We deliver parcels and groceries in town, and the vans can't get into the narrow streets any more. I want a small driverless delivery vehicle for the road, with no cab, that we can build 500 times a year. It has to carry 520 kg, or eight standard crates of 600 × 400 × 270 mm, with at least 1.1 m³ of load space. People must be able to load it from either side, over an edge no higher than 900 mm. The cities also want to see through the body that there's only cargo inside.

Keep it within 3.1 m long, 1.15 m wide with the wheels straight and 2.1 m high, and under 600 kg empty. It should do 35 km/h, start fully loaded on a 20% ramp, turn inside an 8 m circle wall to wall, and clear 110 mm of kerb. The permit is written for 5 kW rated drive power, and our depots are equipped to service 73.6 V nominal. One charge should last a 60 km round with many stops, and it refills overnight from a 16 A socket in the depot. Loaded, it must brake at half a g, and it must still stop if any one electrical supply dies. A bystander on any side must be able to stop it by hand. It works outdoors in rain and salt, from −10 to 40 °C.

Cost matters, but this is a middle-priced working vehicle, not the cheapest thing on wheels. We're a small-series vehicle builder with sheet metal, welding, machining and assembly in house. Around us there are the usual foundries, forges, gear cutters, plastics and rubber firms, composite shops, coaters and electronics assemblers, and we buy running gear and sensors from catalogues.

The designer's answer:

## Loads from a 520 kg round

My first mass allowance is 480 kg empty, but the pieces add up to about 528 kg. I size with the higher figure:

- Laden: 528 + 520 = 1,048 kg. Spread evenly, that is 262 kg or 2.57 kN a wheel, within the 315 kg rating of a 125/55 R14 tyre. With all cargo in the front or rear half, a tyre there gets about 334 or 339 kg; the tyres need a higher rating, or a loading rule agreed with the buyer, before release.
- Pothole: 3 g, so 7.7 kN at a wheel.
- Ramp: 1,048 × 9.81 × 0.196 + 150 N of rolling drag = 2.17 kN.
- Half a g of braking: 5.1 kN.

## Where everything goes

| Choice | Taken | Alternative and why it loses |
|---|---|---|
| Battery | Under the deck, between the axles | On the deck, its 297 mm would lift the 799 mm loading edge to 1,096 mm; the limit is 900 |
| Axles | Rigid, four links each | Wishbones put the gear case on the frame, and each half shaft then needs two joints |
| Drive | One motor, reducer, differential | Hub motors must give 303 Nm each beside a 210 mm brake disc, with two inverters |
| Steering gear | On the front axle | On the frame, 40 mm of travel swings a 150 mm tie rod by 5.4 mm, or 3.4° at a 92 mm arm |
| Doors | One top-hinged leaf a side | Two side-hinged leaves sweep a metre of pavement |
| Body | See-through skins on a welded frame | A glass-fibre shell carries load but can't be seen through |

A steel ladder frame carries a flat deck. The aluminium box frame stands on it, held by eight M10 bolts. Rails of 40 × 60 × 3 lie 640 mm apart, under the box's bearers. Seven 30 × 30 × 2 floor tubes cross them. At 3 g an inner tube takes a sixth of 15.3 kN; over the 640 mm span, less the relief from its overhangs, that is 120 Nm, or 61 MPa. Beside a weld, 6063-T6 stands about 65 MPa.

## Getting 5 kW to the road

The 5 kW motor gives 22 Nm rated, up to 2,170 rpm, and 60 Nm peak, and turns at up to 4,600 rpm. Two gear stages make 59/19 × 65/19 = 10.6:1.

- Speed: 4,600 / 10.6 on a 245 mm radius is 40 km/h. At 35 km/h, 5 kW gives 0.49 kN, which leaves 0.34 kN for air drag.
- Peak thrust: 60 × 10.6 × 0.95 / 0.245 = 2.47 kN, against 2.17 kN for the ramp. Rated torque gives 0.9 kN, enough for about 7% without a time limit.
- Second-stage teeth: 186 Nm / 23.75 mm = 7.8 kN, roughly 390 MPa at the root. This calls for case-hardened 16MnCr5.
- Half shaft: 303 Nm on the 24 mm neck is 112 MPa of twist. A pothole's 7.7 kN, 33 mm outboard, adds 187 MPa of bending. Together they make 269 MPa, against a yield of 750 for heat-treated 42CrMo4; fatigue in corners is still to be worked out.

The gear case is also the middle of the axle beam. With springs 255 mm and wheels 460 mm from the middle, a pothole bends it with 7.7 kN × 205 mm = 1,580 Nm. The 50 × 4 tube sees 256 MPa, so it is S355; its life at the cheeks' welds must yet be calculated. The case has 12 mm walls round its tube pads. I estimate 120 MPa there against a yield of 180, still to be tested.

## Steering without a driver

The actuator gives a peak of 54 Nm on a 17 mm pinion radius, so 3.2 kN at the rack and about 290 Nm at both kingpins. Scrubbing a laden tyre takes about 0.8 × 2,570 N × 35 mm = 72 Nm a wheel when it is free to roll. At full lock the arm's lever falls to about 56 mm, which leaves 178 Nm for 144. With the brakes held, the 53 mm scrub radius alone asks for 218 Nm, so the wheels must be free to roll. Bronze bushes carry the kingpins and the rack. Rod ends with opposite threads set the toe.

## Springs, brakes and two ways to stop

Each spring has ten coils of 10.5 mm wire and gives about 40 N/mm. Empty, the body stands 5,100 / (4 × 40) = 32 mm higher. A 25 mm anti-roll bar on each axle limits lean.

A 34 mm caliper piston at 10 MPa gives 9.1 kN × 2 × 0.38 × 92 mm = 635 Nm a wheel, so 10.4 kN from four. The main brake unit runs on the 12 V rail. A second unit has its own reserve cells and drives the parking motors. Two stop buttons on opposite corners, 1 m up, break the traction contactor's coil and the backup brake's run relay without passing through software.

## Energy and wiring

23 iron-phosphate cells × 3.2 V = 73.6 V, and × 140 Ah = 10.3 kWh. The 2 kW charger needs about six hours. Some of the cables run in two ducts beside the lower rails. Leads to the axles keep slack for travel and lock.

## Skins that grow in the sun

Polycarbonate grows 65 × 10⁻⁶ × 1,040 mm × 30 K = 2 mm at each end of a door. Long box panels therefore sit on 3 mm foam tape, which shears, with 3 mm seams. The first close at 40 K or less, so the skins' heat in full sun must be measured. Screwed panels have 5.5 mm holes, nearly all for 4.2 mm screws. That allows 0.65 mm, so the side skirts, which grow 1.7 mm at their outermost screws, may bow. Their outer holes must become slots before release.

## Pieces at 500 a year

| Family | Material | Process and what it asks |
|---|---|---|
| Chassis tubes | S355, S235 | Sawn, drilled, welded; square ends |
| Brackets, trays, cheeks | S235 | Laser, some bent; flat blanks |
| Knuckles | S355 | Bent plate with a turned spindle, welded |
| Box frame | 6063-T6, 5052 | Sawn tube, laser-cut sheet; vent holes |
| Curved skins | PC | Vacuum formed; draft, open shapes |
| Door skins, roof | PC | Cut flat |
| Gear case | A356, T6 | Sand cast, milled; dowels reamed in pairs |
| Wheels | A356 | Gravity die cast; hub and bead seats machined |
| Shafts, gears | 42CrMo4, 16MnCr5 | Turned, hobbed, hardened |
| Battery case | DC01, S235 rim, 5052 lid | Laser, bent, welded |
| Controller cases | 6063-T6 | Extruded, sawn |

Tyres, dampers, brakes, motor, actuator, cells, sensors, computer and locks are bought.

## Building and servicing

The frame is welded and coated, then takes its electrical units. The axles come up from below, complete but for their wheels. The battery slides in from the right, then deck, box, sensors, skins and wheels follow. To take the battery out, remove nine skirt screws, unplug it and undo eight M8 bolts from below. Both controllers are then in reach.

## Check against the brief

| Target | Verdict |
|---|---|
| 520 kg | Not shown when spread over the floor, at 61 MPa of 65; missed when all in the front or rear half, which overloads the tyres, and when stacked 600 mm wide along the middle, as it puts 110 MPa into the floor tubes at 3 g. They must be made stronger, and tested, before release |
| Eight crates, 1.1 m³ | Met: 1.3 m³ below the roof rails, 696 mm high; two layers of four crates take 540 mm, and 1.6 m of the 2.1 m floor |
| Loading edge 900 mm | Met: 799 mm at the locks, about 831 empty |
| Either side, see-through | Met: a full-length door with a tinted see-through skin on each side |
| 3.1 × 1.15 × 2.1 m | Met: 2.76 × 1.04 × 1.86 m, 1.89 m high when empty |
| 600 kg empty | Met on the 528 kg estimate; to be weighed |
| 35 km/h, 20% ramp | Met by calculation |
| 5 kW, 73.6 V | Met: motor rated at 5 kW, 23 cells |
| 8 m circle | Met: about 7.4 m at the front corner |
| 110 mm clearance | Not shown: 133 mm under the gear case, less the squash of the laden tyres, which must be measured and stay below 23 mm |
| 60 km | To be tested; 90% of the charge allows 155 Wh/km |
| Overnight charge | Met with the cells above freezing; missed with a frozen pack |
| Half a g | Brake force met, 10.4 kN for 5.1; grip and balance between the axles to be worked out and tested |
| Stops on one supply | Provided for; to be tested |
| Stop from any side | Met: the left rear button serves that side and end, the right front one the others |
| Weather | To be tested |
| 500 a year, middle price | Processes suit the volume; not costed |

I accept these weak spots, save where a change is named:

- Front tyres reach about 1.25 m across at full lock.
- An open door's edge hangs 1.56 m up, at head height. Before release, the door must open far enough to lift its edge clear of heads.
- There is one steering actuator; if it fails, the vehicle can only stop. Before release, the steering must get a second channel with a supply of its own, so that the vehicle can still steer while it brakes. This channel must also store the last planned path, as the computer dies with the main 12 V rail.
- The motor's 19.5 kg ride unsprung, and spur gears will be heard.
- The 12 V loads add up to 142 A of the fuse box's 150.
- The battery has no heater, so a frozen pack must warm up before it charges. It must get a heater before release.

None of the changes that I require before release is in the model yet: it still has the 30 × 30 × 2 floor tubes, doors that open only to 1.56 m, a single steering channel, round holes in its side skirts, tyres rated at 315 kg and no battery heater.

design.py (build123d, millimetres) builds the pieces and their assembly, and ends with product, the parts list, where each made piece names the folder of its shop programs. Its other words: bodies: what moves as one, the first standing still; joins: how the copies of a body hold; joints: a tree, each at 0 in the pose drawn; stops: copies that meet at the end of a range; loops: pins that close a linkage; couples: gears, screws, belts and cables; followers: pushed along until they touch; rolls: how it runs on the floor; springs: their two ends; cables: drawn only; order: each copy with the way it comes from, and how far; show: about six seconds of the product at work; along: threaded on before the wire is fixed; bends: pressed aside as the other moves; carries: the load of its use; yearly: how many are made in a year; spec: the ratings, loads, sizes and flows of such a product; drives: what moves each axis; tools: tool points with their payload; unit: two parts of one bought reducer or screw; tolerances: datums, sizes and fits that matter, by piece. Part 1 of 6:

FILE: design.py
"""Autonomous delivery vehicle: a cargo box on a by-wire chassis. The front lies toward -y, the left side toward +x."""

import functools
import math

from build123d import *


# ---------------------------------------------------------------- main sizes
AXLE_Y, AXLE_Z, HUB_X, WHEEL_U = 925, 245, 360, 100  # u is measured outboard from HUB_X
DECK_X, DECK_Y, DECK_Z, DECK_T, DECK_FLANGE = 405, 1235, 605, 2, 40
FAR, EDGE, TAPPED = 3000, 0.5, 16  # beyond everything; lead-in chamfer; depth of blind tapped holes
PLAY, TIGHT, SNUG = 0.04, 0.04, 0.01  # a running fit; a press fit, or a bearing seat P7; a bearing seat k5 or M6
FLOAT, CLINCH_HOLE = 0.1, 8.7  # end play at a bearing; hole for an M6 clinch nut
CLEAR = {4: 4.5, 5: 5.5, 6: 6.6, 8: 9, 10: 11, 12: 13}
PILOT, PANEL_HOLE = 3.3, 5.5  # for 4.2 tapping screws; the skins' holes leave room to expand

# Skins of the box, about its own middle
SKIN, SEAM, BOND = 3, 3, 0.1  # wall; gap between panels; film of glue or sealant
TAPE_T, TAPE_W, TAPE_L = 3, 12, (2060, 510)  # foam tape under the skins, which shears as they grow 2 at each end in the sun
BOX_Y, BOX_END, BOX_SIDE, BOX_FOOT, BOX_LOW, ROOF_Z = 20, 1322, 475, 570, 609, 1480
BOX_TOP_R, BOX_FOOT_R, BOX_BEVEL, BEVEL_R = 190, 230, 85, 30
WAIST_RUN, WAIST_RISE = BOX_SIDE - DECK_X, 105
BAND_X, CAP_Y, FRAME_X = BOX_SIDE - BOX_BEVEL, 1150, BOX_SIDE - SKIN - TAPE_T
DOOR_Y, DOOR_LOW, HINGE_X, HINGE_Z, HINGE_LEAF, HINGE_D = 1040, 748, FRAME_X + 5, 1350, 14, 8
HOOD_SIDE = [(1120, 1322), (1297, 1322), (1383, 1402, 12), (1249, 1480, 60), (1120, 1485)]
HOOD_PLAN, HOOD_R, WINDOW = [(108, 1100), (76, 1420)], 8, (104, 30, 1374)  # window: width, height, z
CAMERA_X, CAMERA_Z, CAMERA_SIZE, CAMERA_Y, LENS_D, LENS_HOLE = -113, 1311, 32, 1284, 20, 25
CAMERA_SCREWS, LENS_SEAL, PANE = (-8, 8), 23, (120, 54, 1.5)
CAP_SCREWS = [(x, z) for x in (-320, 320) for z in (860, 1240)]
MAST_Y, FAIRING_FOOT, FAIRING_TOP, FAIRING_H, FAIRING_R = 10, (560, 1000), (236, 260), 170, 60
ROOF_OPENING, ANTENNA_Y, ANTENNA_STUD = (360, 800), (-935, 955), 16
PEDESTAL, PEDESTAL_R, PEDESTAL_H, PEDESTAL_LID, PEDESTAL_BLEND, PEDESTAL_SCREWS = 190, 30, 130, 8, 6, (30, 103)
LIDAR_D, LIDAR_H, LIDAR_BOLTS, SHADE_D, SHADE_DROP = 105, 75, 38, 240, 7
END_LIDAR, END_LIDAR_AT, END_LIDAR_TILT, END_LIDAR_FACE, END_LIDAR_SCREWS = (120, 130, 56), (1286, 1383), 30, 17, (-25, 25)

# Skins of the chassis
SKIRT_X, SKIRT_END, SKIRT_LOW, SKIRT_END_LOW, SKIRT_SEAM = 505, 1362, 200, 255, 412
SHOULDER_Z, SHOULDER_ANGLE, SHOULDER_R = 613, 40, 150
TAPER_Y, TAPER_ANGLE, CREASE_R, WING_DRAFT = 1240, 15, 15, 3
SKIRT_SIDE = [(SKIRT_END, 100), (SKIRT_END, 525, 170), (1285, 602, 60), (1150, 618)]
ARCH_R, ARCH_Z, FLARE_W, FLARE_X, FLARE_DRAFT, FLARE_ROOT, RIM_R = 266, 280, 20, 515, 8, 3, 6
RECESS_W, RECESS_H, RECESS_Z, RECESS_DEPTH, RECESS_DRAFT = 790, 186, 483, 18, 8
SHOULDER_SCREWS, WING_SCREWS, SHOULDER_SCREW_AT = (-850, -425, 0, 425, 850), (990, 1180), 25
SKIRT_SCREWS, FASCIA_SCREWS, WING_STAY, WING_STAY_T = (250, 420), (-300, 0, 300), 45, 5
STOP_Z, STOP_HOLE, STOP_GASKET = 1000, 22.3, (22.2, 29, 2)  # stop buttons on two opposite corners, each in reach from an end and a side
LAMP_X, LAMP_Z, LAMP, LAMP_R, LAMP_STUDS, LAMP_GAP, INLET_WINDOW = 200, 430, (120, 40, 26), 10, (-45, 45), 1.5, 35
SWITCH_X, SWITCH_DEPTH = -70, 40  # the main switch, beside the charging inlet

# Frame
FRAME_Z, LOWER_Z = DECK_Z - DECK_T, 220  # tops of the upper and the lower frame
RAIL, TUBE, STAY, VENT = (40, 60, 3), (40, 40, 3), (20, 20, 2), 5
THIN, PLATE, HEAVY, THICK = 2, 4, 6, 8
RAIL_X, LOWER_X, POST_Y, TOWER_Y, END_Y, RUNNER_Y = 320, 305, 590, 865, 1210, 150
UNDER_Z = FRAME_Z - TUBE[1]
MOUNT_Y, SPANNER_HOLE = (-1020, -350, 350, 1020), {8: 22, 10: 25}  # bolts clamp only the top wall of a rail, so as not to crush it
HANGER_X, BUMPER_Z, BUMPER_X, STUB_Z, BODY_NUT_HOLE = 290, 295, 410, 425, 14
TRAY, TRAY_Y, DUCT, SERVICE_RAIL = (610, 236, 3), 448, (70, 1040, 19), (64, 22)
EARTH_POINTS = [(95, -400), (110, 520), (40, 530)]  # charger, 12 V minus, rear axle
LINER_R, LINER_ANGLE, LINER_X, LINER_FLAT, LINER_SCREWS = 285, 50, (345, 435), 70, (365, 410)
UNDERTRAY, UNDERTRAY_SLOT = (560, 1220, 3), (16, 7.5)
UNDERTRAY_SCREWS = [(x, y) for x in (-250, 250) for y in (-POST_Y, -RUNNER_Y, RUNNER_Y, POST_Y)]
GROMMET_D, DECK_GLANDS = 25, [(-20, -1095), (-173, -215), (-173, 70), (165, 755), (60, 925), (-195, 500), (-120, -215), (-120, 70), (152, 1165)]

# Suspension
AXLE_D, AXLE_WALL, BUMP, REBOUND = 50, 4, 40, 50  # the bump stops keep the steered tyres 15 clear of the arches
LINK, LINK_X, LINK_LOW, LINK_HIGH, LOWER_TUBE, UPPER_TUBE = 260, 190, -55, 105, (30, 5), (22, 2.5)
TOWER_X, LINK_SHIFT = (85, 130), 5  # upper links' eyes on the front and the rear axle
EYE_D, EYE_W, BUSH_D, SLEEVE_D, SLEEVE_W, CHEEK_W = 36, 32, 30, 18, 40, 44  # the sleeves stand 4 proud, so that the eyes can cock by 12 degrees
BAR_D, BAR_X, BAR_Y, BAR_R, BAR_END, BAR_FLAT, BAR_BOLTS = 25, 160, 40, 40, 232, 120, (128, 216)  # anti-roll bars, y from the links' pivots
BAR_BLADE, BAR_HOLE, FERRULE = (0.4 * BAR_D, 1.96 * BAR_D), 10.5, (11, 18, 42)
DAMPER_X, DAMPER_LOW, DAMPER_L, DAMPER_D, DAMPER_EYE, DAMPER_RING, DAMPER_BALL = 255, 55, 280, 42, 24, 16, 21
DAMPER_BODY, DAMPER_ROD, BUMP_RUBBER = 175, 12, (40, 50)  # the rubber, 60 Shore A, cushions the second half of the bump travel
SPRING_D, SPRING_WIRE, SPRING_SEAT, SPRING_L, SPRING_FREE, SPRING_COILS = 78, 10.5, 45, 205, 257, 10  # 40 N/mm, drawn laden

# Steering, about the pinion: z along its shaft
STEER_TILT, RACK_AT, RACK_D, RACK_PITCH_LINE, RACK_END, RACK_FLAT, RACK_GAPS = 45, (82, 17), 20, 6.5, 175, 6, 22
STEER_MODULE, STEER_TEETH, STEER_FACE, STEER_RANGE = 2, 17, 28, 183
RACK_OFF = STEER_MODULE * STEER_TEETH / 2 + RACK_PITCH_LINE
HOUSING_X, HOUSING_Y, HOUSING_Z, HOUSING_NECK, HOUSING_STEP = 70, (-48, 28), (-35, 35), 32, -4
HOUSING_BORES = [(42 - SNUG, 23), (40, -18), (28 - SNUG, -26), (22, -28)]  # diameter and floor: 6004, pinion, 6001, relief
HOUSING_SCREWS = [(x, z) for x in (-55, 55) for z in (-22, 22)]
COLUMN_D, COLUMN_TOP, COLUMN_BOLTS, ACTUATOR_BOLTS, MOTOR_SWING = 42, 215, 30, 35, 22
RACK_EYE, RACK_BUSH_D = 16, 23
COLUMN_SPLINE, COLUMN_SPLINED = (0.8, 21), (COLUMN_TOP + 4, COLUMN_TOP + 30)  # module and teeth; from and to
SPIGOT_D, SPIGOT_END, BOOT_L, BOOT_CUFF, BOOT_FOLDS = 38, 80, 70, 8, 5
KINGPIN_U, KINGPIN_DROP, INCLINATION, CASTER = -10, 10, 13, 4  # scrub radius 53, trail 17
ARM, YOKE_IN, YOKE_WEB, YOKE_W, YOKE_R = (-12, 92), 51, 32, 70, 10  # the arm leans inward for Ackermann steering
LOCK_STOP = 40  # degrees: the knuckle's own stop, just beyond the rack's
KINGPIN_D, KINGPIN_STEP, BOSS_D, BOSS_H, TOMMY = 20, 14, 54, 95.4, 5
BALL_SPACER, BALL_HOLE, ROD_END_REACH, TIE_ROD_D, TIE_ROD_FLATS = (10.2, 13, 6), 10.1, 26, 14, (12, 16)

# Wheel ends, by u
BRACKET_U, CALIPER_BOLTS, SENSOR_R = 40, [(-50, 52), (50, 52)], 50
HUB_BEARING, FRONT_BEARING_U, REAR_BEARING_U, HOUSING_END = (30, 60, 37), 56, 32, 76  # DAC30600037
FLANGE_U, DISC_U, TONE_U, PILOT_U, HUB_D, HUB_FLANGE_D, HUB_PILOT, STUD_R = 85, 95, 78, 108, 74, 124, 56, 50  # PCD 4 x 100
COLLAR_D, SPINDLE_HEAD, STUD_HOLE, TONE_D, TONE_SLOTS = 40, (54, 5), 13, 118, 24

# Wheel 14 x 4 B, about its middle plane
SEAT_R, FLANGE_R, WELL_R, RIM_HALF, RIM_LIP, RIM_WALL, TYRE_HALF = 177.4, 191.4, 163, 51, 59, 7, 61
SEAT_ANGLE, SEAT_TOE, HUMP_Z, HUMP_R, SEAT_STOCK = 5, 35, (27, 32), 177.2, 1.2  # ETRTO drop-centre rim with flat humps
BEAD_R = SEAT_R - 0.4  # the wired bead of the tyre grips its seat
PAD_R, PAD_T, NUT_WELL_R, DISH_Z, FACE_Z, DISH = 72, 14, 64, 35, 55, (70, 118)
VALVE_D, VALVE_Z, VALVE_R = 10, 4, 141  # the valve is reached through a slot
SLOT_W, SLOT_R, SLOT_ANGLE, STAR_R, DOME_R = 22, (75, 152), 41, 132, 35
STAR_WALL, STAR_SKIRT, STAR_CATCH, STAR_GROOVE = 2, 10, 6.5, (4, 0.7)  # the star snaps into a groove

# Drive, about the rear axle: x rearward, z to the left
FIRST, SECOND = (2, 19, 59), (2.5, 19, 65)
LAY_X = SECOND[0] * (SECOND[1] + SECOND[2]) / 2
MOTOR_X = LAY_X + FIRST[0] * (FIRST[1] + FIRST[2]) / 2
RATIO, BACKLASH = FIRST[2] / FIRST[1] * SECOND[2] / SECOND[1], 0.15
FIRST_Z, SECOND_Z, DIFF_D, DIFF_BOLTS = (-34, -10), (-4, 21), 80, 54
LAY_KEY, SHAFT_D, SEAL_D, LAY_RELIEF = sum(FIRST_Z) / 2 - 1, 36, 30, (38, 16)
SHAFT_SPLINE, SHAFT_SPLINED = (1, 27), [(8 - HUB_X, 42 - HUB_X), (77, WHEEL_U - 1.5)]  # module and teeth; from and to, by u
HOB_ROOM = 10
MOTOR_PLATE, MOTOR_EARS, MOTOR_FLANGE_T, CASE_TAPPED, SUNK_HEAD = (160, 10), 94, 15, 19, 18
CASE_ROOM, CASE_PAD, CASE_DEPTH, CASE_WALL, CASE_LIP, CASE_LIP_T, CASE_Z, CASE_DRAFT = (89, 50), (58, 52), 40, 8, 23, 10, 62, 2
CASE_BACK = 12  # the wall round the pad, which carries the axle's bending from tube to tube
GATE_FLAT = CASE_ROOM[0] + CASE_LIP - 2
TUBE_BOLTS, MOTOR_BOLTS, MOTOR_PILOT, OIL_PLUGS = 46, 37.5, 50, [(0, -77), (68, -40), (68, 40)]  # drain, filling level, breather
DRAIN_BOSS, MOTOR_Z = 26, CASE_Z + MOTOR_PLATE[1]
TUBE_FLANGE_D, TUBE_FLANGE_T, TUBE_SOCKET = 116, 10, 84

# Battery
PACK, PACK_T, PACK_FOOT, PACK_BOLTS = (580, 560, 287), 1.5, 30, (-230, -75, 75, 230)
PACK_LID, LID_T, PACK_LEDGE, PACK_VENT = (618, 568), 3, 22, (120, 240)
PACK_RIM, PACK_RIM_T, GASKET = 12, 5, (9, 7)  # the lid squeezes the foam down to the rim
LID_SCREWS, HANDLE, HANDLE_Z = (-240, -80, 80, 240), (150, 68), 141
PACK_RIBS, PACK_RIB_H = (39, 197, 275), 45
PACK_SOCKETS = [(-205, 185, 44), (-235, 250, 26), (-160, 250, 26)]  # y, z, diameter: traction, charging, signal
CELL, CELL_ROWS, CELL_COUNT, POLE_Y, MODULE_PLATE = (42.5, 174, 205), (-30, 150), 12, 62, (392, 242, 6)
ROW_GAP, SEPARATOR_H, SEPARATOR_TAB = CELL_ROWS[1] - CELL_ROWS[0] - CELL[1], 180, 40
CELL_GAP, CELL_PAD, CELL_FLOOR, MODULE_SHIM = 2, 3, 1, 2  # the pads insulate the cells, and take up their scatter and swelling
CELL_PITCH = CELL[0] + CELL_GAP
MODULE_END = (CELL_COUNT * CELL_PITCH + CELL_GAP) / 2
ROD_SLEEVE, MODULE_ROD = (6.5, 10), 570  # the sleeves set the module's length, and lie against the sides and the tops of the cells
MODULE_RODS = [(side * y, z) for side in (-1, 1) for y, z in ((182, 35), (182, 155), (115, CELL_FLOOR + CELL[2] + ROD_SLEEVE[1] / 2))]
MODULE_BOLTS, CLEAT, POLE_H, LUG_OFF = [(-90, 228), (90, 228)], (12.5, 25, 242), 4, 16

# Electrics: middle, then length, width and height
COMPUTER_AT, COMPUTER, COMPUTER_EARS = (-60, 1164), (360, 205, 55), (190, 92)
CONTROLLER_AT, CONTROLLER, CONTROLLER_WALL, CONTROLLER_WING = [(-160, -54), (-160, 208)], (180, 130, 36), 2.5, 74
CONTROLLER_PORTS = [(y, z) for y in (-60.5, 60.5) for z in (-31.5, -4.5)]
BOARD, BOARD_Z, SOCKET, SOCKET_MOUTH = (179.4, 124.4, 1.6), -24, (10, 29, 8), -59
SOCKET_PEGS = [(SOCKET_MOUTH + 4.6, side * 8.35) for side in (-1, 1)]
FACE_SOCKETS, FACE_SOCKET_Z = (-40.5, -13.5, 13.5, 40.5), -12.5  # stop loop, supply and relays, trunk, coil and CAN
END_GASKET, END_GAP, GASKET_WINDOW, GASKET_HOLE = 1.5, 1.2, (106, 29), 4  # free and squeezed
BOOSTER_AT, BOOSTER = (-20, 750), (230, 110, 188)
INVERTER_AT, INVERTER = (0, 1070), (230, 180, 70)
CHARGER_AT, CHARGER = (-90, -450), (270, 170, 80)
HORN_AT, HORN = (190, -450), (80, 80, 45)
BACKUP_AT, BACKUP = (200, 450), (110, 100, 110)
FUSES_AT, FUSES = (-200, 420), (110, 120, 50)
RESERVE_AT, RESERVE = (200, 366), (130, 60, 60)
RESERVOIR_AT, RESERVOIR = (60, 1165), (80, 60, 75)
AUX_AT, AUX, STRAP_W = (0, 450), (181, 77, 167), 77.5
MODEM_AT, MODEM = (150, -1120), (150, 90, 35)
FOOT, FOOT_T = 10, 4  # the units' screws stand so far beyond their ends

# Frame of the box
BOX_TUBE, DEEP_TUBE, DOOR_TUBE, DOOR_BEAM, BEARER = (30, 30, 2), (30, 60, 3), (20, 30, 2), (20, 50, 3), (45, 80, 4)
BULKHEAD_Y, BULKHEAD_T, FLOOR_X, FLOOR_T, BRACKET_T, PAD_PLATE = 1075, 2, 452, 3, 3, 10
WALL_POST = (610, 1470)  # foot and head of the posts that hold the load under braking
FLOOR_Z = DECK_Z + BEARER[1] + BOX_TUBE[1]
WALL_X, PILLAR_Y, HEADER_Z = FRAME_X - BOX_TUBE[0] / 2, BULKHEAD_Y - BOX_TUBE[0] / 2, 1382
FRAME_TOP = ROOF_Z - SKIN - TAPE_T
ROOF_RAIL_X, BOW_Z, MAST, MAST_BOLTS, CABLE_HOLE, BUSH_HOLE = 372, FRAME_TOP - BOX_TUBE[1] / 2, 60, 26, 28, 30
CORNER_STAY_Z, CORNER_STAY_W, CORNER_TAPE_W = (940, 1160), 60, 25  # two stays back the bevel of each corner post, and its stop button
ROOF_GROMMETS = [(-65, 1425), (60, 1425)]
STRUT_DOOR, STRUT_FRAME, STRUT_Y, STRUT_THREAD = (-45, -65), (-45, -255), 1012, 12  # x and z from the hinge
STRUT_COLLAR, STRUT_JOURNAL, STRUT_BORE = (16, 5.5), (8, 12), 5.2  # the gas springs' pivots: diameter and end of each step
LOCK_AT, LOCK_Y, LOCK_THROW, POPPER_AT, POPPER_THROW = (422, 785), 620, 15, (160, -5), 35  # popper: y and z from a bolt
REBATE, SEAL, SEAL_WALL, ROOF_SEAL = (3, 20), 10, 1.5, (4.2, 5)  # the shut door squeezes its hollow seal to 7 with 0.04 N/mm, the seams their foam to 3

# Rod ends, gas springs and circlips as sold
ROD_END_D = 10  # bore in the ball (H7)
ROD_END_TH = 10  # thread
ROD_END_B = 14  # ball width
ROD_END_C = 10.5  # eye width
ROD_END_HEAD = 26  # eye diameter
ROD_END_BALL = 19.05  # ball diameter
ROD_END_H = 43  # ball's centre to the end of the shank
ROD_END_TL = 20  # thread length
ROD_END_NECK = 15  # shank diameter
ROD_END_AF = 17  # hexagon across flats
ROD_END_HEX = 6.5  # hexagon length
GAS_L = 265  # length extended, between the eyes' middles
GAS_STROKE = 100  # stroke
GAS_ROD = 6  # rod diameter
GAS_TUBE = 15  # tube diameter
GAS_BODY = 130  # tube length
GAS_PIN = 8.1  # hole in the eye
GAS_EYE = 14  # eye's outer diameter
GAS_T = 6  # eye's thickness
GAS_END = 16  # eye's middle to its shoulder
CIRCLIP_T = 2  # ring thickness
CIRCLIP_LUG = 7.3  # height of the lugs, across the ring
CIRCLIP_B = 5.4  # ring's width opposite the gap
CIRCLIP_HOLE = 2.5  # plier holes
CIRCLIP_GROOVE = 63  # groove diameter
CIRCLIP_SLOT = 2.15  # groove width
CIRCLIP_GAP = 8.8  # gap between the lugs, fitted


# ---------------------------------------------------------------- features that many pieces share
X, Y, Z = Vector(1, 0, 0), Vector(0, 1, 0), Vector(0, 0, 1)
ON_FLOOR = (Align.CENTER, Align.CENTER, Align.MIN)


def tan(angle):
    return math.tan(math.radians(angle))


def polar(radius, angle):
    return radius * math.cos(math.radians(angle)), radius * math.sin(math.radians(angle))


def circle_of(radius, count, first=45):
    return [polar(radius, first + 360 * k / count) for k in range(count)]


def on(x, y, z, way=Z):
    """A place whose z points along way."""
    return Location(Plane((x, y, z), x_dir=Y if abs(way.Y) < 1e-6 and abs(way.X) > 1e-6 else X if abs(way.X) < 1e-6 else Z, z_dir=way))


def drill(diameter, *places, depth=None):
    """Holes in the open part, at places or at (x, y)."""
    with Locations(*places):
        Hole(diameter / 2, depth)


def rounded_outline(points):
    """A face through (u, v) or (u, v, corner radius)."""
    with BuildSketch(mode=Mode.PRIVATE) as outline:
        with BuildLine():
            Polyline(*[p[:2] for p in points], close=True)
        make_face()
        for p in points:
            if len(p) > 2:
                fillet(outline.vertices().sort_by_distance((p[0], p[1], 0))[0], p[2])
    face = outline.sketch.face()
    return face if face.normal_at().Z > 0 else -face


def both_sides(points):
    return [*points, *[(-p[0], *p[1:]) for p in reversed(points)]]


def drawn_in(points, wall, closed=True):
    """The same outline one wall further to its left, which is inward if it runs anticlockwise."""
    flat = [Vector(*p[:2]) for p in points]
    ways = [(b - a).normalized() for a, b in zip(flat, flat[1:] + flat[:closed])]
    pairs = zip(ways[-1:] + ways, ways) if closed else zip(ways[:1] + ways, ways + ways[-1:])
    moved = []
    for p, (a, b) in zip(points, pairs):
        shift = Vector(-a.Y - b.Y, a.X + b.X) * (wall / (1 + a.dot(b)))
        moved.append((p[0] + shift.X, p[1] + shift.Y, *[r - wall * math.copysign(1, a.cross(b).Z) for r in p[2:]]))
    return moved


def prism(points, plane, start, end):
    with BuildPart(mode=Mode.PRIVATE) as body:
        with BuildSketch(plane.offset(start)):
            add(rounded_outline(points))
        extrude(amount=end - start)
    return body.part


def folded(points, thickness, width, plane=Plane.YZ):
    """Bent sheet: one face follows the points, and the metal lies to their left."""
    return prism([*points, *reversed(drawn_in(points, thickness, closed=False))], plane, -width / 2, width / 2)


def block(x0, x1, y0, y1, z0, z1):
    return Solid.make_box(abs(x1 - x0), abs(y1 - y0), abs(z1 - z0), Plane((min(x0, x1), min(y0, y1), min(z0, z1))))


def peg(diameter, length, place):
    return place * Solid.make_cylinder(diameter / 2, length)


def spun(points):
    """A body about z through (radius, z) or (radius, z, corner radius)."""
    with BuildPart(mode=Mode.PRIVATE) as body:
        with BuildSketch(Plane.XZ):
            add(rounded_outline(points))
        revolve(axis=Axis.Z)
    return body.part


def turned(start, outside, inside=(), edge=EDGE):
    """A body about z from start, by steps of (diameter, z at its end); every outer corner has a lead-in."""

    def stairs(steps):
        return [(d / 2, z) for (d, end), begin in zip(steps, [start, *[s[1] for s in steps]]) for z in (begin, end)]

    corners = [Vector(p) for p in stairs(outside) + stairs(inside or [(0, outside[-1][1])])[::-1]]
    points = []
    for before, p, after in zip(corners[-1:] + corners, corners, corners[1:] + corners[:1]):
        a, b = p - before, after - p
        broken = edge and p.X > 0 and a.cross(b).Z > 0 and min(a.length, b.length) > 1.5 * edge
        points += [p - a.normalized() * edge, p + b.normalized() * edge] if broken else [p]
    return spun([(p.X, p.Y) for p in points])


def hollow_section(section, length, radius=None):
    """Square or oblong tube along x: width, height and wall."""
    width, height, wall = section
    radius = 1.5 * wall if radius is None else radius
    with BuildPart(mode=Mode.PRIVATE) as tube:
        with BuildSketch(Plane.YZ):
            if radius:
                RectangleRounded(width, height, radius)
                RectangleRounded(width - 2 * wall, height - 2 * wall, radius - wall, mode=Mode.SUBTRACT)
            else:
                Rectangle(width, height)
                Rectangle(width - 2 * wall, height - 2 * wall, mode=Mode.SUBTRACT)
        extrude(amount=length / 2, both=True)
    return tube.part


def teeth(module, count, start, end, backlash=BACKLASH, inner=False):
    """Involute spur teeth of 20 degrees, one of them on +x; inner gives the room for them in a splined hub."""
    pitch = module * count / 2
    base, root, tip = pitch * math.cos(math.radians(20)), pitch - (1 if inner else 1.25) * module, pitch + (1.25 if inner else 1) * module

    def half(radius):
        angle = math.acos(min(base / radius, 1))
        return math.degrees((math.pi * module / 2 - backlash) / (2 * pitch) + tan(20) - math.radians(20) - math.tan(angle) + angle)

    low = max(base, root)
    radii = [low + (tip - low) * (k / 4) ** 1.5 for k in range(5)]
    edges = []
    for k in range(count):
        middle, step = 360 * k / count, 360 / count
        for way in (-1, 1):
            edges.append(Edge.make_spline([Vector(polar(r, middle + way * half(r))) for r in radii]))
            if base > root:
                edges.append(Edge.make_line(*[polar(r, middle + way * half(low)) for r in (root, base)]))
        edges.append(Edge.make_three_point_arc(*[polar(tip, middle + way * half(tip)) for way in (-1, 0, 1)]))
        edges.append(Edge.make_three_point_arc(*[polar(root, middle + a) for a in (half(low), step / 2, step - half(low))]))
    return Solid.extrude(Pos(0, 0, start) * Face(Wire.combine(edges)[0]), Z * (end - start))


def spline_blank(module, count):
    """The diameters of the neck in which the hob runs out, and of the splined end."""
    return module * (count - 2.5) - 0.5, module * (count + 2) - 0.2


def cut_spline(spline, start, end, play):
    """Cuts a side-fitting involute spline into the open part."""
    add(peg(spline_blank(*spline)[1] + 4, end - start, Pos(0, 0, start)) - teeth(*spline, start, end, play), mode=Mode.SUBTRACT)


def key_seat(shaft, key, z):
    """Cuts a DIN 6885 seat for a key (width, height, length, depth) into the +y side of the open part."""
    with BuildSketch(Plane((0, shaft / 2 - key[3], z), x_dir=Z, z_dir=Y), mode=Mode.PRIVATE) as seat:
        SlotOverall(key[2], key[0])
    extrude(seat.sketch, amount=key[1], dir=Y, mode=Mode.SUBTRACT)


def keyway_top(bore, key):
    return bore / 2 + key[1] - key[3] + 0.3


def keyway(bore, key):
    """Cuts the hub's DIN 6885 keyway on the +x side of the open part."""
    add(block(0, keyway_top(bore, key), -key[0] / 2, key[0] / 2, -FAR, FAR), mode=Mode.SUBTRACT)


KEY_8_SHORT, KEY_5 = (8, 7, 20, 4), (5, 5, 20, 3)


# ---------------------------------------------------------------- skins
@functools.cache
def box_body(wall):
    """The cargo box as one solid, or the room inside its skin."""
    side = both_sides([(BOX_END, BOX_FOOT, BOX_FOOT_R), (BOX_END, ROOF_Z, BOX_TOP_R)])
    return prism(drawn_in(side, wall), Plane.YZ, -BOX_SIDE, BOX_SIDE)


@functools.cache
def box_side_body(wall, spare=20):
    """A side of the box with its bevel, which runs on past the seam by spare, and its waist."""
    side = both_sides([(BOX_END, BOX_FOOT, BOX_FOOT_R), (BOX_END, ROOF_Z, BOX_TOP_R)])
    waist = both_sides([(DECK_X - WAIST_RUN, DECK_Z - WAIST_RISE), (BOX_SIDE + WAIST_RUN, DECK_Z + 2 * WAIST_RISE), (BOX_SIDE + WAIST_RUN, FAR)])
    with BuildPart() as body:
        add(prism(drawn_in(side, wall - spare), Plane.YZ, wall - BOX_SIDE, BOX_SIDE - wall))
        chamfer(body.faces().sort_by(Axis.X)[-1].edges(), BOX_BEVEL + spare - wall * (2 - math.sqrt(2)))
        fillet(body.faces().sort_by(Axis.X)[-1].edges(), BEVEL_R - wall)
        add(prism(drawn_in(waist, wall), Plane.XZ, -FAR, FAR), mode=Mode.INTERSECT)
    return body.part


@functools.cache
def cap_body(wall, slimmer=0):
    """An end of the box with the hood of its lidar."""
    with BuildPart() as body:
        add(prism(drawn_in(HOOD_SIDE, wall), Plane.YZ, -FAR, FAR))
        add(prism(drawn_in(both_sides(HOOD_PLAN), wall + slimmer), Plane.XY, 0, FAR), mode=Mode.INTERSECT)
        fillet([e for e in body.edges() if abs(e.center().X) > 1 and e.center().Y > CAP_Y and e.center().Z > HOOD_SIDE[0][1] + 2 * SKIN], HOOD_R - wall - slimmer)
        add(box_body(wall))
    return body.part


def arch_outline(radius):
    with BuildSketch(mode=Mode.PRIVATE) as arch:
        with BuildLine():
            CenterArc((0, 0), radius, 0, 180)
            Polyline((-radius, 0), (-radius, -ARCH_Z), (radius, -ARCH_Z), (radius, 0))
        make_face()
    return arch.sketch.face()


def meeting(body, *shells):
    """The edges along which these surfaces meet."""
    return [e for e in body.edges() if all(shell.distance_to(e @ 0.5) < 0.01 for shell in shells)]


def shoulder_z(x):
    return SHOULDER_Z - (x - DECK_X) * tan(SHOULDER_ANGLE)


@functools.cache
def skirt_body(wall, slimmer=0):
    """The left side of the chassis with the flares of its arches and its rear corner, or the room inside."""
    inner, end = DECK_X - 25, SKIRT_END + 20
    with BuildPart() as outline:
        for x in (inner - 5, FLARE_X):
            with BuildSketch(Plane.YZ.offset(x)):
                add(rounded_outline(drawn_in([(-SKIRT_END, 50), (SKIRT_END, 50), *SKIRT_SIDE[1:3], (-SKIRT_END, 916)], wall + (x - SKIRT_SEAM) * tan(WING_DRAFT))))
        loft(ruled=True)
    with BuildPart() as flare:
        for x in (inner + 1, FLARE_X - wall):
            with BuildSketch(Plane.YZ.offset(x)):
                add(arch_outline(ARCH_R + FLARE_W + (FLARE_X - x) * tan(FLARE_DRAFT) - wall - slimmer))
        loft(ruled=True)
        fillet(flare.faces().sort_by(Axis.X)[-1].edges().sort_by(Axis.Z)[1:], RIM_R - wall + slimmer)
    with BuildPart() as body:
        for y, x in ((-SKIRT_END + 50, SKIRT_X), (TAPER_Y, SKIRT_X), (end, SKIRT_X - (end - TAPER_Y) * tan(TAPER_ANGLE))):
            section = drawn_in([(inner - wall, 100), (x, 100), (x, shoulder_z(x), SHOULDER_R), (inner - wall, shoulder_z(inner - wall))], wall)
            with BuildSketch(Plane.XZ.offset(-y)):
                add(rounded_outline(section))
        loft(ruled=True)
        add(outline.part, mode=Mode.INTERSECT)
        ends = outline.part.shell()
        fillet([e for e in body.edges() if ends.distance_to(e @ 0.5) < 0.01 and abs((e % 0.5).X) < 0.9 and (e @ 0.5).X > inner + 1], CREASE_R - wall)
        side = body.part.shell()
        for y in (-AXLE_Y, AXLE_Y):
            arch = Pos(0, y, ARCH_Z) * flare.part
            add(arch)
            fillet([e for e in meeting(body, side, arch.shell()) if (e @ 0.5).Z > 110], FLARE_ROOT + wall)
    return body.part


@functools.cache
def fascia_body(wall):
    """An end of the chassis with its long recess."""
    with BuildPart() as recess:
        for y in (DECK_Y, SKIRT_END + 10):
            grow = 2 * ((y - SKIRT_END) * tan(RECESS_DRAFT) + wall)
            with BuildSketch(Plane.XZ.offset(-y)), Locations((0, RECESS_Z)):
                SlotOverall(RECESS_W + grow, RECESS_H + grow)
        loft(ruled=True)
        sides, floor = recess.part.shell(), prism(drawn_in(both_sides(SKIRT_SIDE), RECESS_DEPTH + wall), Plane.YZ, -FAR, FAR)
        add(floor, mode=Mode.SUBTRACT)
        fillet(meeting(recess, sides, floor.shell()), RIM_R + wall)
    with BuildPart() as body:
        add(prism(drawn_in(both_sides(SKIRT_SIDE), wall), Plane.YZ, -BOX_SIDE, BOX_SIDE))
        outside, walls = body.part.shell(), recess.part.shell()
        add(recess.part, mode=Mode.SUBTRACT)
        fillet(meeting(body, outside, walls), RIM_R - wall)
    return body.part


@functools.cache
def fairing_body(wall):
    with BuildPart() as body:
        for foot, top, plane, mode in zip(FAIRING_FOOT, FAIRING_TOP, (Plane.XZ, Plane.YZ), (Mode.ADD, Mode.INTERSECT)):
            slope = [((foot + (top - foot) * z / FAIRING_H) / 2, z) for z in (-30, FAIRING_H + 20)]
            add(prism(drawn_in(both_sides(slope), wall), plane, -FAR, FAR), mode=mode)
        fillet([e for e in body.edges() if abs((e % 0.5).Z) > 0.1], FAIRING_R - wall)
        split(bisect_by=Plane.XY.offset(FAIRING_H - wall), keep=Keep.BOTTOM)
        fillet(body.faces().sort_by(Axis.Z)[-1].edges(), HOOD_R - wall)
    return body.part


@functools.cache
def shade_body(wall):
    flat, rim = LIDAR_D / 2 + 20, SHADE_D / 2
    outline = [(-wall, -4 * SHADE_DROP), (rim + SHADE_DROP, -4 * SHADE_DROP), (rim - 2, -1, 5), (flat, SKIN, 150), (-wall, SKIN)]
    return spun([(max(p[0], 0), *p[1:]) for p in drawn_in(outline, wall)])


def skin(body, *limits):
    """The part of a body's wall that lies within x0, x1, y0, y1, z0, z1."""
    with BuildPart(mode=Mode.PRIVATE) as panel:
        add(body(0))
        add(block(*limits), mode=Mode.INTERSECT)
        add(body(SKIN), mode=Mode.SUBTRACT)
    return panel.part


SHOULDER_WAY = Vector(polar(1, 90 - SHOULDER_ANGLE)[0], 0, polar(1, 90 - SHOULDER_ANGLE)[1])
TAPER_WAY = Vector(polar(1, TAPER_ANGLE))
DECK_BEND_X = DECK_X + (SHOULDER_Z - DECK_Z - SKIN / SHOULDER_WAY.Z) / tan(SHOULDER_ANGLE)
BUMPER_Y = SKIRT_END - SKIN - STAY[0] / 2
WING_CORNER = (SKIRT_X - SKIN / TAPER_WAY.X - (BUMPER_Y - STAY[0] / 2 - TAPER_Y) * tan(TAPER_ANGLE), BUMPER_Y - STAY[0] / 2)


def shoulder_screw(y):
    run, drop = polar(SHOULDER_SCREW_AT, SHOULDER_ANGLE)
    return on(*(Vector(DECK_BEND_X + run, y, DECK_Z - drop) + SHOULDER_WAY * SKIN), SHOULDER_WAY)


def wing_screw(end=1):
    at = Vector(*WING_CORNER, BUMPER_Z) + Vector(polar(WING_STAY - 12, TAPER_ANGLE - 90)) + TAPER_WAY * SKIN
    return on(at.X, end * at.Y, at.Z, Vector(TAPER_WAY.X, end * TAPER_WAY.Y))


SIDE_FIXINGS = [*[shoulder_screw(y) for y in SHOULDER_SCREWS], *[on(SKIRT_X, y, z, X) for y in (-POST_Y, POST_Y) for z in SKIRT_SCREWS]]
FASCIA_FIXINGS = [*[on(x, SKIRT_END, BUMPER_Z, Y) for x in FASCIA_SCREWS], *[on(x, SKIRT_END - RECESS_DEPTH, STUB_Z, Y) for x in (-HANGER_X, HANGER_X)]]


def wing_fixings(end):
    return [shoulder_screw(end * y) for y in WING_SCREWS]


def cut_arches():
    for y in (-AXLE_Y, AXLE_Y):
        extrude(Plane.YZ * Pos(y, ARCH_Z) * arch_outline(ARCH_R), amount=FAR, dir=X, mode=Mode.SUBTRACT)


def make_side_skirt():
    with BuildPart() as skirt:
        add(skin(skirt_body, SKIRT_SEAM, FAR, 1 - AXLE_Y, AXLE_Y - 1, SKIRT_LOW, FAR))
        cut_arches()
        drill(PANEL_HOLE, *SIDE_FIXINGS, depth=2 * SKIN)
    return skirt.part


def make_wing():
    with BuildPart() as wing:
        add(skin(skirt_body, SKIRT_SEAM, FAR, AXLE_Y + 1, FAR, SKIRT_END_LOW, FAR))
        cut_arches()
        drill(PANEL_HOLE, *wing_fixings(1), wing_screw(), depth=2 * SKIN)
    return wing.part


def make_mirrored_wing():
    with BuildPart() as wing:
        add(make_wing())
        mirror(about=Plane.XZ, mode=Mode.REPLACE)
    return wing.part


LAMP_WINDOW = (LAMP[0] + 2 * LAMP_GAP, LAMP[1] + 2 * LAMP_GAP, LAMP_R + LAMP_GAP)


def make_front_fascia():
    with BuildPart() as fascia:
        add(skin(fascia_body, 2 - SKIRT_SEAM, SKIRT_SEAM - 2, DECK_Y + 2, FAR, SKIRT_END_LOW, FAR))
        drill(PANEL_HOLE, *FASCIA_FIXINGS, depth=2 * SKIN)
        with BuildSketch(Plane.XZ), Locations((-LAMP_X, LAMP_Z), (LAMP_X, LAMP_Z)):
            RectangleRounded(*LAMP_WINDOW)
        extrude(amount=-FAR, mode=Mode.SUBTRACT)
    return fascia.part


def make_rear_fascia():
    with BuildPart() as fascia:
        add(make_front_fascia())
        drill(INLET_WINDOW, *[on(x, SKIRT_END - RECESS_DEPTH, LAMP_Z, Y) for x in (0, SWITCH_X)], depth=2 * SKIN)
    return fascia.part


def make_rear_cap():
    with BuildPart() as cap:
        add(skin(cap_body, 2 - BAND_X, BAND_X - 2, CAP_Y, FAR, BOX_LOW, FAR))
        with BuildSketch(Plane.XZ), Locations((0, WINDOW[2])):
            RectangleRounded(WINDOW[0], WINDOW[1], HOOD_R)
        extrude(amount=-FAR, mode=Mode.SUBTRACT)
        drill(PANEL_HOLE, *[on(x, BOX_END, z, Y) for x, z in CAP_SCREWS], depth=2 * SKIN)
    return cap.part


def make_front_cap():
    with BuildPart() as cap:
        add(make_rear_cap())
        drill(LENS_HOLE, on(-CAMERA_X, BOX_END, CAMERA_Z, Y), depth=4 * SKIN)
    return cap.part


def make_lidar_pane():
    with BuildPart() as pane:
        with BuildSketch():
            RectangleRounded(*PANE[:2], HOOD_R)
        extrude(amount=PANE[2])
    return pane.part


def make_lens_seal():
    return ring(LENS_D, CAMERA_SIZE, LENS_SEAL)


STOP_SEAT = on(BOX_SIDE - BOX_BEVEL / 2, BOX_END - BOX_BEVEL / 2, STOP_Z, (X + Y).normalized())


def corner_skin():
    return skin(box_side_body, BAND_X + 1, FAR, DOOR_Y + SEAM, FAR, BOX_LOW, FAR)


def make_corner_post():
    with BuildPart() as post:
        add(corner_skin())
        drill(STOP_HOLE, STOP_SEAT, depth=2 * SKIN)  # IEC 60947-5-1, 22 mm
    return post.part


def make_mirrored_corner_post():
    with BuildPart() as post:
        add(corner_skin())
        mirror(about=Plane.XZ, mode=Mode.REPLACE)
    return post.part


def make_cant_rail():
    with BuildPart() as rail:
        add(skin(box_side_body, BAND_X + 1, FAR, -DOOR_Y, DOOR_Y, HINGE_Z + HINGE_LEAF + SEAM, FAR))
    return rail.part


def make_sill():
    with BuildPart() as sill:
        add(skin(box_side_body, BAND_X + 1, FAR, -DOOR_Y, DOOR_Y, BOX_LOW, DOOR_LOW - SEAM))
    return sill.part


DOOR_H = HINGE_Z - HINGE_LEAF - SEAM - DOOR_LOW


def make_door_skin():
    with BuildPart() as door:
        Box(2 * DOOR_Y, SKIN, DOOR_H)
    return door.part


def make_roof():
    with BuildPart() as roof:
        with BuildSketch():
            Rectangle(2 * (BAND_X - 2), 2 * (CAP_Y - SEAM))
            with Locations((0, MAST_Y - BOX_Y)):
                RectangleRounded(*ROOF_OPENING, 40, mode=Mode.SUBTRACT)  # under the fairing
        extrude(amount=SKIN)
        drill(ANTENNA_STUD + 1, *[(0, y - BOX_Y) for y in ANTENNA_Y])
    return roof.part


def make_fairing():
    with BuildPart() as fairing:
        add(skin(fairing_body, -FAR, FAR, -FAR, FAR, BOND, FAIRING_H - BOND))
        mast_holes(CLEAR[8])
    return fairing.part


def make_lidar_shade():
    with BuildPart() as shade:
        add(skin(shade_body, -FAR, FAR, -FAR, FAR, -SHADE_DROP, FAR))
        drill(CLEAR[6], (0, 0))
    return shade.part


def make_arch_liner():
    """Bent hot over a form; flat on top, where it is screwed."""
    with BuildPart() as liner:
        with BuildSketch(Plane.YZ):
            with Locations((LINER_FLAT / 2, -LINER_R)):
                Circle(LINER_R + SKIN)
                Circle(LINER_R, mode=Mode.SUBTRACT)
                Polygon((0, 0), polar(2 * LINER_R, 90 - LINER_ANGLE), (0, 2 * LINER_R), align=None, mode=Mode.INTERSECT)
            mirror(about=Plane.YZ)
            Rectangle(LINER_FLAT, SKIN, align=(Align.CENTER, Align.MIN))
        extrude(amount=LINER_X[1] - LINER_X[0])
        drill(PANEL_HOLE, *[(x - LINER_X[0], 0) for x in LINER_SCREWS])
    return liner.part


def make_undertray():
    """The slots point to its middle, so that it can grow and shrink on its shoulder screws, DIN 923."""
    with BuildPart() as tray:
        with BuildSketch():
            RectangleRounded(*UNDERTRAY[:2], 10)
            with Locations(*[Location((x, y), math.degrees(math.atan2(y, x))) for x, y in UNDERTRAY_SCREWS]):
                SlotOverall(*UNDERTRAY_SLOT, mode=Mode.SUBTRACT)
        extrude(amount=UNDERTRAY[2])
    return tray.part


# ---------------------------------------------------------------- frame of the chassis
def feet(at, size):
    """Where the four screws of an electrical unit stand."""
    return [(at[0] + i * (size[0] / 2 + FOOT), at[1] + j * (size[1] / 2 - FOOT)) for i in (-1, 1) for j in (-1, 1)]


AUX_SCREWS = [(AUX_AT[0], AUX_AT[1] + j * (AUX[1] / 2 + 20)) for j in (-1, 1)]
CONTROLLER_SCREWS = [y + j * (CONTROLLER[0] / 2 - 20) for _, y in CONTROLLER_AT for j in (-1, 1)]


def make_rail():
    with BuildPart() as rail:
        add(hollow_section(RAIL, 2 * END_Y + TUBE[0]))
        drill(CLEAR[10], *[(y, 0) for y in MOUNT_Y])
        drill(SPANNER_HOLE[10], *[(y, 0, -RAIL[1] / 2) for y in MOUNT_Y], depth=2 * RAIL[2])
    return rail.part


def make_cross_tube():
    with BuildPart() as tube:
        add(hollow_section(TUBE, 2 * RAIL_X - RAIL[0]))
        drill(VENT, (0, 0, -TUBE[1] / 2), depth=5)
    return tube.part


def make_post():
    with BuildPart() as post:
        add(hollow_section(TUBE, UNDER_Z - LOWER_Z))
        drill(VENT, on(0, TUBE[0] / 2, 0, Y), depth=5)
    return post.part


def make_lower_cross_tube():
    with BuildPart() as tube:
        add(hollow_section(TUBE, 2 * LOWER_X - TUBE[0]))
        drill(5, *[(x, 0, -TUBE[1] / 2) for x, y in UNDERTRAY_SCREWS if y == POST_Y], depth=5)  # M5
    return tube.part


def make_lower_rail():
    with BuildPart() as rail:
        add(hollow_section(TUBE, 2 * POST_Y + TUBE[0]))
        drill(CLEAR[8], *[(y, 0) for y in PACK_BOLTS])
        drill(SPANNER_HOLE[8], *[(y, 0, -TUBE[1] / 2) for y in PACK_BOLTS], depth=2 * TUBE[2])
    return rail.part


STAY_X = (LOWER_X + TUBE[0] / 2, SKIRT_X - SKIN - STAY[0])
SKIRT_POST = (SKIRT_LOW, SKIRT_SCREWS[1] + 15)


def make_skirt_stay():
    with BuildPart() as stay:
        add(hollow_section(STAY, STAY_X[1] - STAY_X[0]))
        drill(VENT, (0, 0, -STAY[1] / 2), depth=5)
    return stay.part


def make_skirt_post():
    with BuildPart() as post:
        add(hollow_section(STAY, SKIRT_POST[1] - SKIRT_POST[0]))
        drill(PILOT, *[(z - sum(SKIRT_POST) / 2, 0, -STAY[1] / 2) for z in SKIRT_SCREWS], depth=5)
    return post.part


def make_outrigger():
    with BuildPart() as stub:
        add(hollow_section(STAY, 84))
        drill(PILOT, *[(x - RAIL_X - RAIL[0] / 2 - 42, 0, -STAY[1] / 2) for x in LINER_SCREWS], depth=5)
    return stub.part


def make_link_hanger():
    eye, face, low, high = AXLE_Y - LINK, POST_Y + TUBE[0] / 2, AXLE_Z + LINK_LOW, AXLE_Z + LINK_HIGH
    r = CHEEK_W / 2
    outline = [(face - 30, LOWER_Z + 6), (face + 1, LOWER_Z + 6, 3), (face + 1, low - r), (eye + r, low - r, 20), (eye + r, low + r, 15), (eye - r, low + 55, 20)]
    outline += [(eye - r, high - 55, 20), (eye + r, high - r, 15), (eye + r, high + r, 20), (face, high + 70), (face - 30, high + 70)]
    with BuildPart() as hanger:
        add(prism(outline, Plane.XY, 0, PLATE))
        drill(12.3, (eye, low), (eye, high))
    return hanger.part


DAMPER_TOP = AXLE_Z + DAMPER_LOW + DAMPER_L


def make_tower_cheek():
    root = TOWER_Y + TUBE[0] / 2 - AXLE_Y
    with BuildPart() as cheek:
        add(prism([(root, -15), (17, -15, 12), (17, 19, 12), (root, 19)], Plane.XY, 0, HEAVY))
        drill(10.3, (0, 0))
    return cheek.part


def make_bumper_hanger():
    face, stub, beam = END_Y + TUBE[0] / 2, BUMPER_Y - STAY[0] / 2 - RECESS_DEPTH, BUMPER_Y - STAY[0] / 2
    outline = [(face - 35, UNDER_Z), (beam - 35, BUMPER_Z - 15, 5), (beam, BUMPER_Z - 15), (beam, BUMPER_Z + 35), (stub, STUB_Z - 45), (stub, STUB_Z + 25), (face + 15, UNDER_Z + 15), (face, UNDER_Z + 15), (face, UNDER_Z)]
    with BuildPart() as hanger:
        add(prism(outline, Plane.XY, 0, PLATE))
    return hanger.part


def make_bumper_beam():
    with BuildPart() as beam:
        add(hollow_section(STAY, 2 * BUMPER_X))
        drill(PILOT, *[on(x, STAY[0] / 2, 0, Y) for x in FASCIA_SCREWS], depth=5)
    return beam.part


def make_fascia_stub():
    with BuildPart() as stub:
        add(hollow_section(STAY, 40))
        drill(PILOT, on(0, STAY[0] / 2, 0, Y), depth=5)
    return stub.part


def make_wing_stay():
    tip = Vector(WING_CORNER) + Vector(polar(WING_STAY, TAPER_ANGLE - 90))
    with BuildPart() as stay:
        add(folded([(tip.X, tip.Y), (*WING_CORNER, 2 * WING_STAY_T), (BUMPER_X - 35, WING_CORNER[1])], WING_STAY_T, 16, Plane.XY))
        drill(5, Pos(0, 0, -BUMPER_Z) * wing_screw(), depth=2 * WING_STAY_T)  # M5
    return stay.part

def channel(width, depth, length, plane):
    return folded([(-width / 2, depth), (-width / 2, 0, 2 * THIN), (width / 2, 0, 2 * THIN), (width / 2, depth)], THIN, length, plane)


def make_cable_duct():
    with BuildPart() as duct:
        add(channel(DUCT[0], DUCT[2], DUCT[1], Plane.XZ))
        with GridLocations(DUCT[0] - 30, 160, 2, 7):
            Hole(3)  # for cable ties, and to drain
    return duct.part


def lamp_holes(x):
    drill(CLEAR[6], *[(x + step, 0) for step in LAMP_STUDS])
    drill(STOP_HOLE, (x, 0))  # for the plug


def make_service_rail():
    with BuildPart() as rail:
        add(channel(*SERVICE_RAIL, 2 * HANGER_X - PLATE, Plane.YZ))
        drill(STOP_HOLE, (0, 0), (SWITCH_X, 0))
        for x in (-LAMP_X, LAMP_X):
            lamp_holes(x)
    return rail.part


def make_lamp_bracket():
    with BuildPart() as bracket:
        add(channel(*SERVICE_RAIL, 2 * (HANGER_X - LAMP_X) - PLATE, Plane.YZ))
        lamp_holes(0)
    return bracket.part


def tray(y, screws):
    with BuildPart() as plate:
        with BuildSketch(), Locations((0, y)):
            RectangleRounded(*TRAY[:2], 6)
        extrude(amount=TRAY[2])
        drill(CLINCH_HOLE, *screws)
    return plate.part


def make_front_tray():
    return tray(-TRAY_Y, feet(CHARGER_AT, CHARGER) + feet(HORN_AT, HORN) + EARTH_POINTS[:1])


def make_rear_tray():
    return tray(TRAY_Y, feet(BACKUP_AT, BACKUP) + feet(FUSES_AT, FUSES) + feet(RESERVE_AT, RESERVE) + AUX_SCREWS + EARTH_POINTS[1:])


def carrier(at, size, start, end):
    """A plate between two cross tubes, from which a unit hangs."""
    length = end - start - TUBE[0]
    with BuildPart() as plate:
        with BuildSketch(), Locations((at[0], (start + end) / 2)):
            Rectangle(size[0] + 5 * FOOT, length + TUBE[0] / 2)
            RectangleRounded(size[0] - 40, length - 60, 15, mode=Mode.SUBTRACT)
        extrude(amount=HEAVY)
        drill(6, *feet(at, size))  # M6
    return plate.part


def make_booster_carrier():
    return carrier(BOOSTER_AT, BOOSTER, POST_Y, TOWER_Y)


def make_inverter_carrier():
    return carrier(INVERTER_AT, INVERTER, TOWER_Y, END_Y)


def make_controller_strap():
    with BuildPart() as strap:
        add(hollow_section(STAY, 2 * POST_Y - TUBE[0]))
        drill(PILOT, *[(y, 0, -STAY[1] / 2) for y in CONTROLLER_SCREWS], depth=5)
    return strap.part


def make_deck():
    with BuildPart() as deck:
        with BuildSketch():
            RectangleRounded(2 * DECK_X + 6, 2 * DECK_Y, 3)
        extrude(amount=-DECK_T)
        drill(CLEAR[10], *[(x, y) for x in (-RAIL_X, RAIL_X) for y in MOUNT_Y])
        drill(12.3, *DECK_GLANDS)  # cable glands M12
        drill(PILOT, *feet(MODEM_AT, MODEM), *feet(RESERVOIR_AT, RESERVOIR))
    return deck.part


def make_deck_edge():
    """Laps under the deck and carries the shoulders of the skirts."""
    run, drop = polar(DECK_FLANGE, SHOULDER_ANGLE)
    knee = (DECK_BEND_X + DECK_T / tan(SHOULDER_ANGLE), -DECK_T, 2 * DECK_T)
    with BuildPart() as edge:
        add(folded([(DECK_BEND_X + run, -drop), knee, (DECK_X - 20, -DECK_T)], DECK_T, 2 * DECK_Y, Plane.XZ))
        along = [*SHOULDER_SCREWS, *WING_SCREWS, *[-y for y in WING_SCREWS]]
        drill(PILOT, *[Pos(0, 0, -DECK_Z) * shoulder_screw(y) for y in along], depth=8)
    return edge.part


# ---------------------------------------------------------------- frame of the box, doors and mast
def box_tube(length, section=BOX_TUBE):
    with BuildPart() as tube:
        add(hollow_section(section, length, 0))
        drill(VENT, on(length / 4, section[0] / 2, 0, Y), depth=5)
    return tube.part


def make_bearer():
    width, height, wall = BEARER
    with BuildPart() as bearer:
        with BuildSketch(Plane.YZ):
            Rectangle(width, height)
            with Locations((-wall, 0)):
                Rectangle(width, height - 2 * wall, mode=Mode.SUBTRACT)
        extrude(amount=BULKHEAD_Y + BULKHEAD_T + DEEP_TUBE[1] + BOX_Y, both=True)
        drill(BODY_NUT_HOLE, *[(y, 0, -height / 2) for y in MOUNT_Y], depth=2 * wall)
    return bearer.part


def make_floor_tube():
    return box_tube(2 * FLOOR_X)


def make_pillar():
    return box_tube(HEADER_Z - FLOOR_Z)


def make_side_tube():
    return box_tube(2 * PILLAR_Y - BOX_TUBE[0])


def make_roof_rail():
    return box_tube(2 * BULKHEAD_Y, DEEP_TUBE)


def make_bulkhead_post():
    return box_tube(WALL_POST[1] - WALL_POST[0], DEEP_TUBE)


def make_roof_bow():
    return box_tube(2 * ROOF_RAIL_X - BOX_TUBE[0])


MAST_POST = FAIRING_H - PAD_PLATE + TAPE_T


def make_mast_post():
    return box_tube(MAST_POST)


DOOR_FRAME = (DOOR_LOW + 2, HINGE_Z - 2)
DOOR_STILE = (DOOR_FRAME[0] + DOOR_BEAM[1], DOOR_FRAME[1] - DOOR_TUBE[1])


def make_door_rail():
    with BuildPart() as rail:
        add(hollow_section(DOOR_TUBE, 2 * DOOR_Y, 0))
    return rail.part


def make_door_beam():
    with BuildPart() as beam:
        add(hollow_section(DOOR_BEAM, 2 * DOOR_Y, 0))
    return beam.part


def make_door_stile():
    return box_tube(DOOR_STILE[1] - DOOR_STILE[0], DOOR_TUBE)


LOCK_SCREWS, POPPER_SCREWS = [(-32, 18), (-32, 62)], [(-32, POPPER_AT[0] + step) for step in (-22, 22)]
FLOOR_SCREWS = [(LOCK_AT[0] + x, at + y) for at, screws in ((LOCK_Y, LOCK_SCREWS + POPPER_SCREWS), (-LOCK_Y, LOCK_SCREWS)) for x, y in screws]


def make_floor():
    with BuildPart() as floor:
        with BuildSketch():
            RectangleRounded(2 * WALL_X - BOX_TUBE[0] - 8, 2 * PILLAR_Y, 6)
        extrude(amount=FLOOR_T)
        drill(PILOT, *[(side * x, side * y) for side in (1, -1) for x, y in FLOOR_SCREWS])
    return floor.part


def bulkhead(grommets):
    edge = BOX_SIDE - SKIN - 5
    outline = [(FLOOR_X - 6, FLOOR_Z - 24), (edge, FLOOR_Z + 6), (edge, HEADER_Z), (ROOF_RAIL_X + 8, BOW_Z + 9)]
    with BuildPart() as plate:
        add(prism(both_sides(outline), Plane.XY, 0, BULKHEAD_T))
        drill(GROMMET_D, *grommets)
    return plate.part


COMPUTER_MOUNTS = [(COMPUTER_AT[0] + i * COMPUTER_EARS[0], COMPUTER_AT[1] + j * COMPUTER_EARS[1]) for i in (-1, 1) for j in (-1, 1)]
LOCK_GROMMET = (60, 745)


def make_front_bulkhead():
    with BuildPart() as plate:
        add(bulkhead([*ROOF_GROMMETS, LOCK_GROMMET]))
        drill(CLEAR[6], *COMPUTER_MOUNTS)
    return plate.part


def make_rear_bulkhead():
    return bulkhead(ROOF_GROMMETS[:1])


WALL_Y = BULKHEAD_Y + BULKHEAD_T


def make_cap_stay():
    tip, post = BOX_END - SKIN, RAIL_X - BEARER[0] / 2 - CAP_SCREWS[-1][0]
    with BuildPart() as stay:
        add(folded([(15, tip), (post, tip, 2 * BRACKET_T), (post, WALL_Y + 10)], BRACKET_T, 60, Plane.XY))
        drill(PILOT, on(0, tip, 0, Y), depth=6)
    return stay.part


CORNER_SEAT = Pos(0, 0, -STOP_Z) * STOP_SEAT * Pos(0, 0, -SKIN - TAPE_T)
